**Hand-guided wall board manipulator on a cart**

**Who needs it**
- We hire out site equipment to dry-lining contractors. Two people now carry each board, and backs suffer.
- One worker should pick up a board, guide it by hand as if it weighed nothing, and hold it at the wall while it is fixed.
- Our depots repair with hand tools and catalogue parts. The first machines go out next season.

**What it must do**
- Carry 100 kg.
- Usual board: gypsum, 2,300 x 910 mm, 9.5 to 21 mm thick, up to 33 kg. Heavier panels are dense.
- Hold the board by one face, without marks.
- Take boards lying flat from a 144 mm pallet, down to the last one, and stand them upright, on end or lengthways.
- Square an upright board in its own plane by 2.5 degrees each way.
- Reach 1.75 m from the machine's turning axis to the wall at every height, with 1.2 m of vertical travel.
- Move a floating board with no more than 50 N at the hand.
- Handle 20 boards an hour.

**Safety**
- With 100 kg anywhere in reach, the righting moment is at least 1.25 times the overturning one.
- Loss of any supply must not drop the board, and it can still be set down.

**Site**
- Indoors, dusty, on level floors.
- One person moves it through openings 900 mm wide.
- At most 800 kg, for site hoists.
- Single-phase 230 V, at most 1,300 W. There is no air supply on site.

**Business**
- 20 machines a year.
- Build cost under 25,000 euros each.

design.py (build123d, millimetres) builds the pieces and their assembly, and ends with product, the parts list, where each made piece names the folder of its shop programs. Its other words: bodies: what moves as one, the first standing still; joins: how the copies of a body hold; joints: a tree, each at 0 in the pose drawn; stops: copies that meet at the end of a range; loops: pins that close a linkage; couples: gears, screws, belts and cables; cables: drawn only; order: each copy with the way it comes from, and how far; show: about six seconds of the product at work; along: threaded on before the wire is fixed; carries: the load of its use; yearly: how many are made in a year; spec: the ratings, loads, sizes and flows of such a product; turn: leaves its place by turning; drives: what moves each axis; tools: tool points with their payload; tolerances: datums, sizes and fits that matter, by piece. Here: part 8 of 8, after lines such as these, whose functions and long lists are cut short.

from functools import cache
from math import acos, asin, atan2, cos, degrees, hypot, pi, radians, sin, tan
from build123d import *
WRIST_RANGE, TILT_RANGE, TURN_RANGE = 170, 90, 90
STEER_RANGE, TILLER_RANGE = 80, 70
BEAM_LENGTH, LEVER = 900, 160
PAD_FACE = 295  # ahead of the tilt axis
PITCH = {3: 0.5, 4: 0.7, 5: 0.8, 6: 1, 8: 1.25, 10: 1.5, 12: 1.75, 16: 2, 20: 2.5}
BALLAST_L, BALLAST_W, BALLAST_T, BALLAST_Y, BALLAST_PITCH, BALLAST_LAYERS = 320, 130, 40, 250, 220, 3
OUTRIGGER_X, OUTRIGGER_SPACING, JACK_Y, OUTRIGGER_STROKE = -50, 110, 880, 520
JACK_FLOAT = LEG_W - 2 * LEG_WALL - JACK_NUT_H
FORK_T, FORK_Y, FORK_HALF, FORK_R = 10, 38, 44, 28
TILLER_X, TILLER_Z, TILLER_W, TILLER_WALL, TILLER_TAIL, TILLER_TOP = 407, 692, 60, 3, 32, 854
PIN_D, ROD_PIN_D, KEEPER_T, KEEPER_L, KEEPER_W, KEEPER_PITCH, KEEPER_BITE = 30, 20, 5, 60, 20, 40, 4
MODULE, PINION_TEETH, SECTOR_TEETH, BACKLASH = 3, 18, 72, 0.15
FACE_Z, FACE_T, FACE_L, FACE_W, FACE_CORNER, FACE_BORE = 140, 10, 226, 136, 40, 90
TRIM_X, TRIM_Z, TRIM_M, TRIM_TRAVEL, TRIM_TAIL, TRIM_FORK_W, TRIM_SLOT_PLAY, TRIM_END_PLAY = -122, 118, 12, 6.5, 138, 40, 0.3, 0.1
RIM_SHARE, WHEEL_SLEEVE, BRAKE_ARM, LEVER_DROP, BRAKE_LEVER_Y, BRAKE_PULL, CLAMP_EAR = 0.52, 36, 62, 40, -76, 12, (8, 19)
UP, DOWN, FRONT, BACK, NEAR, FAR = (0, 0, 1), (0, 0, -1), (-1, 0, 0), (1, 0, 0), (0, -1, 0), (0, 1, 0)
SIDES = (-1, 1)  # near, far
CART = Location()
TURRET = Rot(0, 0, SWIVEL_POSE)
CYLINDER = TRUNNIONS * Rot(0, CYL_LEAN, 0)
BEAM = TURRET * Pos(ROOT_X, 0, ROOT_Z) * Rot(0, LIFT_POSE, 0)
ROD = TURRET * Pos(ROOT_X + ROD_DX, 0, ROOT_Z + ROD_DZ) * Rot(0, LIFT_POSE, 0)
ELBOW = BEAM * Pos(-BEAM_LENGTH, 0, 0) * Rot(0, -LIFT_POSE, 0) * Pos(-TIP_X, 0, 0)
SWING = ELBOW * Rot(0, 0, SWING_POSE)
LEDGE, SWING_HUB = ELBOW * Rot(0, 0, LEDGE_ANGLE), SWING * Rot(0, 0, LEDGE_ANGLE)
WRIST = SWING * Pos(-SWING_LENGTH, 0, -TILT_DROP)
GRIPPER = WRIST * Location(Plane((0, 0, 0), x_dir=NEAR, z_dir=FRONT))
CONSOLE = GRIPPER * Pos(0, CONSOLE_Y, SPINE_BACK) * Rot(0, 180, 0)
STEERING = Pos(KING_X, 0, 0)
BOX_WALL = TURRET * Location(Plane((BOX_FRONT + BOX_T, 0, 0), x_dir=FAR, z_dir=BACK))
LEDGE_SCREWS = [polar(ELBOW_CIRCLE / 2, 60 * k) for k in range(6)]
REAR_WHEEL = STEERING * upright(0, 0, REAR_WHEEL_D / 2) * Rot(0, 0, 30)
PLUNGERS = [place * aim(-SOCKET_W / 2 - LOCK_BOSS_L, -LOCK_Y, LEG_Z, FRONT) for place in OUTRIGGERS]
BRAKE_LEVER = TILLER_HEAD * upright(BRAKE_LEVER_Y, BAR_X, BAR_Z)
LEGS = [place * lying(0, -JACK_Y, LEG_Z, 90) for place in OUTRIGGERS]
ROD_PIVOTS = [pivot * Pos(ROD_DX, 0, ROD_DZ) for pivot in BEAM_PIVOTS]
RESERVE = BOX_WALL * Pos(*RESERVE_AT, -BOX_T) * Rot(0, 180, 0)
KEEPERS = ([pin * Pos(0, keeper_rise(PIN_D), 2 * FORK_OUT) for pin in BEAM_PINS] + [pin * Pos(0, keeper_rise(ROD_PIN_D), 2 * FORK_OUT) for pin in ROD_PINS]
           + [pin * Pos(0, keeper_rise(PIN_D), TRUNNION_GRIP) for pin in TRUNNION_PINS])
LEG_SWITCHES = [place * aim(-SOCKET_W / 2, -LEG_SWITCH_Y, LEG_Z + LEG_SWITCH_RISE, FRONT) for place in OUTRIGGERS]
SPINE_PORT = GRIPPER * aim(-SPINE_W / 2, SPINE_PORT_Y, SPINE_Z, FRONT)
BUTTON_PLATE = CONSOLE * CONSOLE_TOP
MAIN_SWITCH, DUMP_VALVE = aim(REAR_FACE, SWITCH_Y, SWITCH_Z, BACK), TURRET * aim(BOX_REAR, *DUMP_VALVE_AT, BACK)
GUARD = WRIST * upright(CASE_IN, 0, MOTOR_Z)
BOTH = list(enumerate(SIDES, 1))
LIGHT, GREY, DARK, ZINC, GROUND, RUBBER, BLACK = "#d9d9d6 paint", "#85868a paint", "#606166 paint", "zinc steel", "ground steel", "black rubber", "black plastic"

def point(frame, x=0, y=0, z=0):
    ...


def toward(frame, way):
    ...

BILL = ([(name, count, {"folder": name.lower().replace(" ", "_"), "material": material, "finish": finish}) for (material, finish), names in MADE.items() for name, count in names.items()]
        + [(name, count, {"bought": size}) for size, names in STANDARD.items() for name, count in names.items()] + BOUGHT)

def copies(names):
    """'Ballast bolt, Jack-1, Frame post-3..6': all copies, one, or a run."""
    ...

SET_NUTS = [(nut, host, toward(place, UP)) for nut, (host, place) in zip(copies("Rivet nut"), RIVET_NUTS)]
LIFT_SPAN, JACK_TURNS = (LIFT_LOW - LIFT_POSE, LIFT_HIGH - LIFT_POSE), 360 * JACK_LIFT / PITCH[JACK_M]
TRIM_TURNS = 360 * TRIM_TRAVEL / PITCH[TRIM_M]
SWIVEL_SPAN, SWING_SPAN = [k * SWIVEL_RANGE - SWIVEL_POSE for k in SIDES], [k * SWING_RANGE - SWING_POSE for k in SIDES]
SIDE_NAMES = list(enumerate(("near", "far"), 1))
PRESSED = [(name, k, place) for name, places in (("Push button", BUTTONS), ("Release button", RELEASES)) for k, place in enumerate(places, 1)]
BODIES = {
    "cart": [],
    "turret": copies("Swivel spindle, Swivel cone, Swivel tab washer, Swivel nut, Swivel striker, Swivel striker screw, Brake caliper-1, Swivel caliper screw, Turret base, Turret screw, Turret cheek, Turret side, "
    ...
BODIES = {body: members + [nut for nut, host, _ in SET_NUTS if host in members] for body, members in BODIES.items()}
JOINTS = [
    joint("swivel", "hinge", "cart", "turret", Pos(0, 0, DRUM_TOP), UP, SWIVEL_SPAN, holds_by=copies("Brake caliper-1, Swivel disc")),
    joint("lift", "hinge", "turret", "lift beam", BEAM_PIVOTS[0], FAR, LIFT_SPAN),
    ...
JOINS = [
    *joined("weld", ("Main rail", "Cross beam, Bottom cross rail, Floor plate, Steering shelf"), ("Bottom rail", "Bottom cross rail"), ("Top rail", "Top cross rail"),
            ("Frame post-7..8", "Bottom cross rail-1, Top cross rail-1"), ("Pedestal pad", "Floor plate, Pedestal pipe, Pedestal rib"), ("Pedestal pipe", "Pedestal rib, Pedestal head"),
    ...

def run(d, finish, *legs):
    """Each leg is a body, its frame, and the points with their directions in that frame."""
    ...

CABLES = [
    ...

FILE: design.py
    # parking brake
    run(5, RUBBER, ("tiller", BRAKE_LEVER, (9, -LEVER_DROP - 10, 0), NEAR), ("tiller", CART, (TILLER_X + 10, -62, 760), DOWN), ("fork", STEERING, (70, -50, 560), DOWN, (85, -45, 260), DOWN),
        ("fork", REAR_WHEEL, (BRAKE_ARM, 8, FORK_Y - 5), NEAR))]


# ================================================================ order of assembly
def put(names, way=UP, travel=120, frame=CART):
    return {"put": [names] if names[0] == "@" else copies(names), "from": toward(frame, way), "travel": travel}


def led(names, frame, *moves):
    """Several straight moves, from its place outward."""
    return {"put": [names] if names[0] == "@" else copies(names), "path": [toward(frame, move) for move in moves]}


def from_sides(names, travel=120, frame=CART):
    """The first half of the copies from the near side, the rest from the far."""
    both = copies(names)
    return [put(", ".join(half), way, travel, frame) for half, way in ((both[:len(both) // 2], NEAR), (both[len(both) // 2:], FAR))]


def built(name, steps, way=UP, travel=300, frame=CART):
    """A group that is built aside, and then put in."""
    return [{"group": name, "steps": steps}, put("@" + name, way, travel, frame)]


def panel_steps(name, head, number, frame):
    return [put(f"{name}-{number}, {name} {head}-{number}", UP, 70, frame), put(f"{name} nut-{number}", DOWN, 55, frame)]


def cartridge_steps(k):
    return [put(f"Bearing cartridge-{k}"), put(f"Cartridge cup-{2 * k - 1}, Cartridge cone-{2 * k - 1}"), put(f"Cartridge cup-{2 * k}, Cartridge cone-{2 * k}", DOWN),
            put(f"Cartridge seal ring-{2 * k - 1}"), put(f"Cartridge seal ring-{2 * k}", DOWN)]


def nut_steps(hosts):
    """The rivet nuts of these copies, side by side."""
    sides = {}
    for nut, host, way in SET_NUTS:
        if host in copies(hosts):
            sides.setdefault(tuple(way), []).append(nut)
    return [put(", ".join(nuts), way, 30) for way, nuts in sides.items()]


def keeper_steps(k):
    return [led(f"Keeper plate-{k}", KEEPERS[k - 1], (0, KEEPER_BITE + 1, 0), (0, 0, 150)), put(f"Keeper screw-{2 * k - 1}..{2 * k}", UP, 60, KEEPERS[k - 1])]


CHASSIS_STEPS = [
    put("Main rail"), put("Cross beam"), put("Steering shelf"), put("Floor plate"), put("Bottom cross rail"), put("Bottom rail"), put("Pedestal pad"), put("Pedestal pipe"), put("Pedestal rib", UP, 650),
    put("Pedestal head"), put("Frame post"), put("Top rail"), put("Top cross rail"), *from_sides("Axle bracket"), *from_sides("Stub axle"), put("Outrigger socket", DOWN),
    put("Lock boss-1", FRONT, 60), put("Lock boss-2", BACK, 60), *nut_steps("Bottom rail, Top rail, Bottom cross rail, Top cross rail, Frame post"), *[put(bush, FRONT, 90) for bush in copies("Hose bush-1..3")],
    put("Floor bush", UP, 40)]

RUNNING_GEAR_STEPS = [
    *built("rear panel", [put("Rear cover"), put("Rear grommet", BACK, 60), *panel_steps("Main switch", "knob", 1, MAIN_SWITCH),
                          put("Cover earth screw", BACK, 40), put("Earth tag-2", FRONT, 40), put("Cover earth nut", FRONT, 40)], BACK), put("Rear cover screw", BACK),
    *[step for k, way in ((1, NEAR), (2, FAR)) for step in (
        put(f"Front wheel sleeve-{k}, Front wheel centre-{k}, Front tyre-{k}", way), put(f"Axle washer-{k}", way), put(f"Axle screw-{k}", way),
        *built(f"outrigger {k}", [put(f"Outrigger leg-{k}"), put(f"Jack guide-{k}", DOWN), *nut_steps(f"Outrigger leg-{k}"), put(f"Leg stop screw-{2 * k - 1}", DOWN), put(f"Leg grommet-{k}"), put(f"Jack nut-{k}", way),
                                  put(f"Jack-{k}", DOWN, 200), put(f"Foot switch-{k}"), put(f"Switch nut-{k + 4}"), put(f"Leg plug-{k}", way), put(f"Leg cable plug-{k}", UP, 60, LEGS[k - 1])], way),
        put(f"Leg stop screw-{2 * k}", DOWN, 60), put(f"Index plunger-{k}, Index pin-{k}", UP, 60, PLUNGERS[k - 1]),
        put(f"Leg switch-{k}", UP, 50, LEG_SWITCHES[k - 1]), put(f"Switch nut-{k}", UP, 50, LEG_SWITCHES[k - 1]))],
    put("Steering stop", DOWN, 60), put("Steering stop screw", DOWN, 80),
    # both cones are pressed onto the kingpin on the bench, with the anvil under the crown, before the wheel fills the fork
    *built("fork", [put("Fork crown"), put("Kingpin"), put("Fork leg", DOWN), put("Cartridge seal ring-2"), put("Cartridge cone-2"),
                    *built("steering bearing", [put("Bearing cartridge-1"), put("Cartridge cup-1"), put("Cartridge cup-2", DOWN)], UP, 140),
                    put("Cartridge cone-1"), put("Cartridge seal ring-1"), put("Cartridge tab washer-1"), put("Cartridge nut-1"),
                    put("Rear brake plate, Rear wheel centre, Rear tyre", DOWN, 200), put("Rear axle", NEAR, 160), put("Rear axle nut", FAR)], DOWN, 160),
    put("Steering cartridge screw")]

SUPPLY_STEPS = [
    *[put(f"Ballast plate-{2 * k + 1}..{2 * k + 2}", UP, 150) for k in range(BALLAST_LAYERS)], put("Ballast washer"), put("Ballast bolt", UP, 170),
    put("Floor ballast", DOWN, 100), put("Floor ballast washer"), put("Floor ballast bolt"),
    put("Rubber mount", UP, 450), put("Compressor", UP, 450), put("Compressor screw", UP, 450),
    *built("receiver", [put("Air receiver"), put("Check valve"), put("Filter regulator")], UP, 450), put("Receiver screw", UP, 450), put("Drain valve", DOWN, 100),
    *built("mains panel", [put("Mains panel"), put("Power supply"), put("Supply screw", DOWN), put("Breaker"), put("Breaker screw"), put("Earth tag-1"), put("Earth screw"),
                           put("Breaker nut, Earth nut", DOWN)], UP, 450),
    put("Mains panel screw", UP, 450), put("Fuse box", UP, 450), put("Fuse box screw", UP, 450), put("Cord gland", DOWN, 80), put("Mains plug"),
    *[step for k, side in BOTH for step in ({"group": f"deck {k}", "steps": [put(f"Deck half-{k}"), *panel_steps("Deck lamp", "lens", k, CART)]},
                                            led(f"@deck {k}", CART, (0, 0, 48), (0, side * 950, 0)))], put("Deck screw", UP, 60)]

SWIVEL_STEPS = [
    *built("swivel", [put("Swivel drum"), put("Swivel cup-1, Swivel cone-1"), put("Swivel cup-2, Swivel cone-2", DOWN), put("Swivel spindle", UP, 220), put("Swivel tab washer", DOWN), put("Swivel nut", DOWN), put("Swivel seal"),
                      put("Swivel disc"), put("Swivel disc screw"), put("Swivel stop"), put("Swivel stop screw"), put("Rating plate", NEAR)]),
    led("Drum screw-1..4", CART, (0, 0, -50), (0, 500, 0)), led("Drum screw-5..8", CART, (0, 0, -50), (0, -500, 0))]

TURRET_STEPS = [
    *built("turret", [put("Turret base"), put("Turret cheek"), put("Turret side"), put("Turret front web", FRONT, 120, TURRET), put("Turret rear web"), put("Turret end plate"),
                      *from_sides("Cheek rib", 120, TURRET), put("Pin boss-1..2"), put("Swivel striker", DOWN), put("Swivel striker screw", DOWN),
                      *from_sides("Hose bush-4..5", 40, TURRET), put("Hose bush-6", BACK, 40, TURRET),
                      *built("cylinder", [put("Lift cylinder, Lift piston, Cylinder buffer"), put("Piston bearing", NEAR, 60, CYLINDER), *from_sides("Piston seal", 60, CYLINDER),
                                          put("Piston nipple", UP, 40, CYLINDER), put("Cylinder pressure switch", UP, 30, CYLINDER)], DOWN, 620, CYLINDER),
                      *from_sides("Trunnion pin", 120, TURRET), *keeper_steps(5), *keeper_steps(6)]),
    put("Turret screw", UP, 150), put("Brake caliper-1", FAR, 100, TURRET), put("Swivel caliper screw"),
    *built("control box", [put("Control box"), put("Box bracket", BACK, 300, TURRET), *nut_steps("Control box, Box bracket"), put("Balance regulator"), put("Valve island"), put("Roof screw", DOWN, 60), put("Roof grommet"),
                           put("Sensor grommet", FRONT, 60, TURRET), put("Standoff", UP, 260, BOX_WALL), put("Interlock board", UP, 260, BOX_WALL), put("Board screw", UP, 260, BOX_WALL),
                           put("Tilt drive, Stop contactor, Safety relay, Lift valve, Controller, Backup battery", UP, 260, BOX_WALL), led("Terminal strip", BOX_WALL, (0, 0, 120), (0, 100, 0), (0, 0, 150)),
                           put("Unit screw", DOWN, 40, BOX_WALL), put("Unit nut", UP, 120, BOX_WALL), put("Air reserve", UP, 60, RESERVE), put("Reserve screw", UP, 60, BOX_WALL),
                           *panel_steps("Dump valve", "knob", 1, DUMP_VALVE)], BACK, 300, TURRET),
    led("Box screw", TURRET, (0, 0, 120), (300, 0, 0)), led("Floor grommet", TURRET, (0, 0, 120), (300, 0, 0))]

ARM_STEPS = [
    *built("lift beam", [put("Lift beam"), put("Beam eye", UP, 120, BEAM), put("Lift lever", BACK, 120, BEAM), put("Needle spacer", NEAR, 120, BEAM),
                         *from_sides("Needle bearing-1, Needle bearing-3, Needle bearing-2, Needle bearing-4", 80, BEAM),
                         *from_sides("Needle seal-1, Needle seal-3, Needle seal-2, Needle seal-4", 60, BEAM), put("Grease nipple-1", BACK, 60, BEAM), put("Grease nipple-2", FRONT, 60, BEAM),
                         *from_sides("Beam washer-1, Beam washer-3, Beam washer-2, Beam washer-4", 60, BEAM), put("Conduit clip", NEAR, 60, BEAM), put("Clip screw", NEAR, 60, BEAM)], FRONT, 300, BEAM),
    put("Beam pin-1", NEAR, 160, TURRET), *keeper_steps(1), put("Lever pin", NEAR, 140, TURRET), led("Lever set screw", BEAM, (0, 0, 20), (-170, 0, 250)),
    put("Cheek grommet", NEAR, 60, TURRET),
    *built("elbow", [put("Elbow housing"), put("Swing cup-1, Swing cone-1"), put("Swing cup-2, Swing cone-2", DOWN), put("Swing seal"), put("Caliper ledge"), put("Swing stop"), put("Swing stop washer"), put("Swing stop screw"),
                     *built("swing arm", [put("Swing beam"), put("Swing hub", DOWN), *from_sides("Hub doubler", 120, SWING), put("Hub cap"), put("Drop tube", DOWN), *from_sides("Arm gusset", 120, SWING),
                                          put("Wrist spindle", DOWN), put("Wrist striker", BACK, 80, WRIST), put("Wrist disc", DOWN), put("Encoder ring", DOWN), put("Head pad", DOWN),
                                          put("Conduit bush-1", BACK, 60, SWING), put("Conduit bush-2", FRONT, 60, SWING),
                                          put("Swing disc", DOWN), put("Swing spindle", DOWN), put("Swing flange screw", DOWN),
                                          put("Swing striker", DOWN), put("Swing striker screw", DOWN)]),
                     put("Swing seal ring", DOWN), put("Swing tab washer", DOWN), put("Swing nut", DOWN),
                     *built("elbow fork", [put("Elbow crown"), put("Elbow ear", DOWN), put("Elbow shield", FRONT, 120, ELBOW), put("Shield rib", FRONT, 120, ELBOW), put("Pin boss-3..4", BACK, 120, ELBOW)], DOWN, 120),
                     *[led(f"Ledge screw-{k}", LEDGE, (0, 0, -45), (*screw, 0)) for k, screw in enumerate(LEDGE_SCREWS, 1)],
                     put("Brake caliper-2", BACK, 100, LEDGE), put("Swing caliper screw", DOWN)], FRONT, 200, ELBOW),
    put("Beam pin-2", NEAR, 160, ELBOW), *keeper_steps(2)]

ROD_STEPS = [
    {"group": "levelling rod", "steps": [put("Levelling rod"), put("Rod eye", UP, 60, ROD),
                                         *[step for name in ("Rod bearing", "Rod seal", "Rod washer") for step in from_sides(f"{name}-1, {name}-3, {name}-2, {name}-4", 60, ROD)], put("Rod nipple", UP, 40, ROD)]},
    led("@levelling rod", TURRET, (11, 0, 16), (130, 0, 0), (0, 0, 500)),
    put("Rod pin-1", NEAR, 160, TURRET), *keeper_steps(3), put("Rod pin-2", NEAR, 160, ELBOW), *keeper_steps(4)]

GRIPPER_STEPS = [
    *built("wrist", [*cartridge_steps(2), put("Housing top"), put("Wrist cartridge screw"), put("Encoder head"), put("Encoder screw"), put("Wrist stop post"), put("Wrist stop screw"), *from_sides("Housing dowel", 40, WRIST)], DOWN, 150),
    put("Cartridge tab washer-2", DOWN), put("Cartridge nut-2", DOWN), put("Wrist brake", BACK, 120, WRIST), put("Wrist brake screw"),
    *built("tilt drive", [put("Tilt gear motor, Tilt motor shaft"), put("Pinion key", BACK, 40, WRIST), put("Tilt pinion", FAR, 80, WRIST), put("Pinion set screw", DOWN, 60),
                          put("Housing motor side", NEAR, 120, WRIST), put("Motor screw", NEAR, 80, WRIST)], NEAR, 200, WRIST),
    *built("far side", [put("Housing far side"), *[put(name, UP, 80, GUARD) for name in ("Pinion guard", "Guard washer", "Guard screw")], put("Tilt stop", NEAR, 60, WRIST),
                        *[put(name, FAR, 60, WRIST) for name in ("Tilt stop screw", "Tilt switch", "Switch nut-3..4")]], FAR, 120, WRIST), *from_sides("Housing screw", 80, WRIST),
    {"group": "yoke", "steps": [
        put("Yoke plate", UP, 120, GRIPPER), put("Yoke arm, Sector arm, Trim lug", DOWN, 120, GRIPPER), put("Trim bush", UP, 40, GRIPPER), *from_sides("Tilt bush", 60, WRIST), led("Tilt sector", WRIST, (0, -12, 0), (220, 0, 0)),
        put("Sector dowel", FAR, 60, WRIST), put("Sector screw", NEAR, 160, WRIST),
        put("Trim nut", DOWN, 60, GRIPPER), *from_sides("Trim washer", 20, GRIPPER), put("Trim screw", NEAR, 120, GRIPPER), put("Trim lock nut-1", FAR, 40, GRIPPER), put("Trim lock nut-2", FAR, 40, GRIPPER),
        # the turn's dowels are pressed into face plate and index disc while these still lie flat on the anvil
        put("Slide washer-1..4", UP, 40, GRIPPER), *built("face plate", [put(name, UP, 60, GRIPPER) for name in ("Face plate", "Turn striker", "Turn buffer")], UP, 60, GRIPPER),
        put("Slide washer-5..8", DOWN, 40, GRIPPER), put("Shoulder screw", DOWN, 60, GRIPPER), put("Turntable outer ring, Turntable inner ring", UP, 80, GRIPPER), put("Outer ring screw", UP, 60, GRIPPER),
        *built("index disc", [put("Index disc", UP, 80, GRIPPER), put("Turn stop pin", DOWN, 60, GRIPPER)], UP, 80, GRIPPER),
        put("Inner ring screw", UP, 60, GRIPPER), put("Turn brake", BACK, 80, GRIPPER), put("Turn brake screw", DOWN, 60, GRIPPER)]},
    led("@yoke", WRIST, (0, 0, -12), (-260, 0, -40)),
    put("Tilt pin", NEAR, 200, WRIST), *from_sides("Tilt cap", 60, WRIST), *from_sides("Tilt cap screw", 60, WRIST), *from_sides("Tilt pin screw", 60, WRIST),
    {"group": "front cover", "steps": [put("Housing front cover"), *[put(name, FRONT, 60, WRIST) for name in ("Sector guard", "Hood washer", "Hood screw")], put("Hood nut", BACK, 40, WRIST)]},
    led("@front cover", WRIST, (-10, 0, 0), (0, 0, 320)), put("Housing front screw", FRONT, 30, WRIST),
    *built("rear cover", [put("Housing rear cover"), put("Junction box", BACK, 120, WRIST), put("Junction screw", FRONT, 60, WRIST)], BACK, 200, WRIST), put("Housing rear screw", BACK, 100, WRIST),
    *built("pad frame", [
        put("Frame spine"), put("Carrier plate", DOWN, 120, GRIPPER), put("Tank cap-1"), put("Reserve tank"), put("Tank cap-2"), put("Tank boss-1", DOWN, 40, GRIPPER),
        put("Spine cap", DOWN), put("Tank boss-2", UP, 40, SPINE_PORT), put("Pad arm, Handle arm", UP, 120, GRIPPER), put("Stem sleeve", UP, 60, GRIPPER), put("Handle bar", DOWN, 260), put("Grip bracket", DOWN, 120, GRIPPER),
        *from_sides("Arm plug-3..4, Arm plug-6, Arm plug-1..2, Arm plug-5", 40, WRIST), put("Handle plug-1..2", DOWN), put("Handle plug-3..4"),
        put("Vacuum filter", DOWN, 160, GRIPPER), put("Filter screw", DOWN), put("Ejector", DOWN, 120, GRIPPER), put("Dead-man grip", DOWN), put("Grip screw", UP, 60),
        put("Vacuum pump", DOWN, 160, GRIPPER), put("Pump screw", DOWN), put("Sealed rivet nut", DOWN, 40, GRIPPER), put("Spine fitting", UP, 40, SPINE_PORT), put("Tank elbow", DOWN, 80, GRIPPER),
        put("Vacuum pipe", DOWN, 40), put("Vacuum manifold", DOWN, 40), put("Manifold screw", DOWN, 100, GRIPPER),
        put("Button box", UP, 120, CONSOLE), put("Button box washer", UP, 120, CONSOLE), put("Button box screw", UP, 120, CONSOLE), put("Insert", UP, 60, BUTTON_PLATE),
        *built("buttons", [put("Button plate"), *panel_steps("Stop button", "head", 2, BUTTON_PLATE), *[step for name, k, _ in PRESSED for step in panel_steps(name, "cap", k, BUTTON_PLATE)],
                           put("Sounder", UP, 70, BUTTON_PLATE), put("Sounder nut", DOWN, 55, BUTTON_PLATE), *panel_steps("Vacuum gauge", "dial", 1, BUTTON_PLATE)], UP, 150, CONSOLE),
        put("Button plate screw", UP, 60, BUTTON_PLATE), put("Pad stem", UP, 120, GRIPPER), put("Stem nut", DOWN, 60, GRIPPER), put("Suction pad", UP, 60, GRIPPER)], UP, 300, GRIPPER),
    put("Carrier screw", UP, 120, GRIPPER)]

COVER_STEPS = [
    put("Box cover", BACK, 320, TURRET), put("Box cover screw", BACK, 60, TURRET), *from_sides("Box side screw", 60, TURRET),
    put("Front cover", FRONT), put("Front cover screw", FRONT, 60), *built("board rest", [put("Board rest"), put("Rest stay")], FRONT), led("Rest screw", CART, (-200, 0, 0), (0, 0, 300)),
    *from_sides("Side cover"), *from_sides("Side cover screw", 60), put("Front lid", UP, 60), put("Lid screw", UP, 60), put("Lid rib", UP, 15), *from_sides("Lid edge", 40),
    put("End bumper-1..2", FRONT), put("End bumper-3..4", BACK), *from_sides("Side bumper")]

TILLER_STEPS = [
    put("Column steady", BACK), put("Steady sleeve", BACK), put("Steady washer", BACK), put("Steady screw", BACK),
    *built("column", [put("Steering column"), put("Column cap"), put("Tiller clevis"), put("Tiller stop pin", NEAR)], UP, 420), put("Column bolt", NEAR), put("Column nut", FAR),
    *built("tiller", [put("Tiller tube"), put("Tiller sleeve", NEAR), put("Tiller head floor"), put("Tiller head"), put("Tiller bar", NEAR, 300), *nut_steps("Tiller head"),
                      led("Tiller grommet", CART, (0, 0, 20), (-25, 0, 0), (0, 0, 170)),
                      put("Brake lever clamp, Brake lever", NEAR, 160), put("Clamp screw", BACK), *from_sides("Tiller grip", 140),
                      *built("tiller lid", [put("Tiller lid"), *panel_steps("Stop button", "head", 1, CART)], UP, 100), *from_sides("Tiller lid screw")], BACK, 150),
    put("Friction washer", BACK), put("Tiller bolt", NEAR, 140), put("Tiller nut", FAR)]

product = {
    "name": "Wall board manipulator, 100 kg",
    "yearly": 20,
    "pieces": {name: piece for name, _, piece in BILL},
    "bodies": BODIES,
    "joins": JOINS,
    "joints": JOINTS,
    "loops": [{"between": ["levelling rod", "elbow"], "at": point(ROD_PIVOTS[1]), "axis": toward(TURRET, FAR)},
              {"between": ["piston", "lift beam"], "at": point(BEAM, LEVER), "axis": toward(TURRET, FAR)},
              {"type": "slot", "between": ["face plate", "trim nut"], "at": point(GRIPPER, TRIM_X, 0, FACE_Z + FACE_T / 2), "axis": toward(GRIPPER, UP), "along": toward(GRIPPER, BACK)}],

    "couples": [{"follows": "pinion", "drive": "tilt", "ratio": -SECTOR_TEETH / PINION_TEETH, "between": copies("Tilt pinion, Tilt sector")},
                {"follows": "trim nut", "drive": "trim screw", "ratio": -PITCH[TRIM_M] / 360, "between": copies("Trim nut, Trim screw")}],
    "stops": [{"joint": name, "at": at, "between": copies(between)} for name, at, between in (
        ("swivel", SWIVEL_SPAN[0], "Swivel stop-1, Swivel striker"), ("swivel", SWIVEL_SPAN[1], "Swivel stop-2, Swivel striker"),
        ("lift", LIFT_SPAN[0], "Lift piston, Cylinder buffer-1"), ("lift", LIFT_SPAN[1], "Lift piston, Cylinder buffer-2"),
        *[("trim screw", -k * TRIM_TURNS, f"Trim nut, Trim lug-{n}") for n, k in BOTH],
        ("swing", SWING_SPAN[0], "Swing stop-1, Swing striker"), ("swing", SWING_SPAN[1], "Swing stop-2, Swing striker"),
        *[("wrist", k * WRIST_RANGE, "Wrist stop screw, Wrist striker") for k in SIDES], *[("steering", k * STEER_RANGE, "Fork crown, Steering stop") for k in SIDES],
        ("turn", 0, "Turn stop pin-1, Turn buffer"), ("turn", TURN_RANGE, "Turn stop pin-2, Turn buffer"), *[("tiller", at, "Tiller tube, Tiller stop pin") for at in (0, TILLER_RANGE)],
        *[(f"{side} nut", at, f"Jack nut-{k}, Outrigger leg-{k}") for k, side in SIDE_NAMES for at in (0, JACK_FLOAT)],
        *[(f"{side} outrigger", at, f"Leg stop screw-{2 * k - end}, Outrigger socket-{k}") for k, side in SIDE_NAMES for end, at in enumerate((0, OUTRIGGER_STROKE))])],
    # the cylinder only balances the load, which the worker's hands move, and its brake is the rod lock; the tilt's brake is its self-locking worm
    "drives": [{"joint": "lift", "by": copies("Lift cylinder, Lift piston"), "rated": 1850, "peak": 1850, "speed": 20, "brake": True},  # 11.9 kN at the overload limit, less friction, on the lever with the beam level
               {"joint": "tilt", "by": copies("Tilt gear motor, Tilt motor shaft"), "rated": 460, "peak": 560, "speed": 12, "brake": True}],  # 120 N m through 4 : 1 less the teeth's loss, and a fifth more at 16 A
    "tools": [{"on": "Frame spine-1", "at": point(GRIPPER, 0, 0, PAD_FACE), "payload_kg": 100}],
    "carries": [{"on": copies("Pad stem"), "newtons": 981}],
    # the dowel holes are reamed through both pieces, screwed up with a mandrel in the tilt pin's bores
    "tolerances": {"together": [["Housing top", "Housing motor side"], ["Housing top", "Housing far side"], ["Sector arm", "Tilt sector"]]},
    "cables": CABLES,
    "order": [*built("chassis", CHASSIS_STEPS), *RUNNING_GEAR_STEPS, *SUPPLY_STEPS, *SWIVEL_STEPS, *TURRET_STEPS, *ARM_STEPS, *ROD_STEPS, *GRIPPER_STEPS, *COVER_STEPS, *TILLER_STEPS,
              put("Wall board", UP, 120, GRIPPER)],
    "show": [{"move": {"tilt": TILT_RANGE, "lift": 5}, "seconds": 1.1},
             {"move": {"swivel": 60, "swing": 30, "lift": -25}, "seconds": 1.2},
             {"move": {"lift": -72}, "seconds": 0.8},
             {"move": {"lift": -25}, "seconds": 0.7},
             {"move": {"turn": TURN_RANGE, "wrist": 45}, "seconds": 0.8},
             {"move": {"turn": 0, "wrist": 0, "swivel": -25, "swing": -25, "lift": 5}, "seconds": 1.3},
             {"move": {"tilt": 0, "swivel": 0, "swing": 0, "lift": 0}, "seconds": 1.1},
             {"move": {"trim screw": 720}, "seconds": 0.4},
             {"move": {"trim screw": 0}, "seconds": 0.4}],
    "spec": {"grams": 635000,
             "volts": 230, "watts": 1300}}
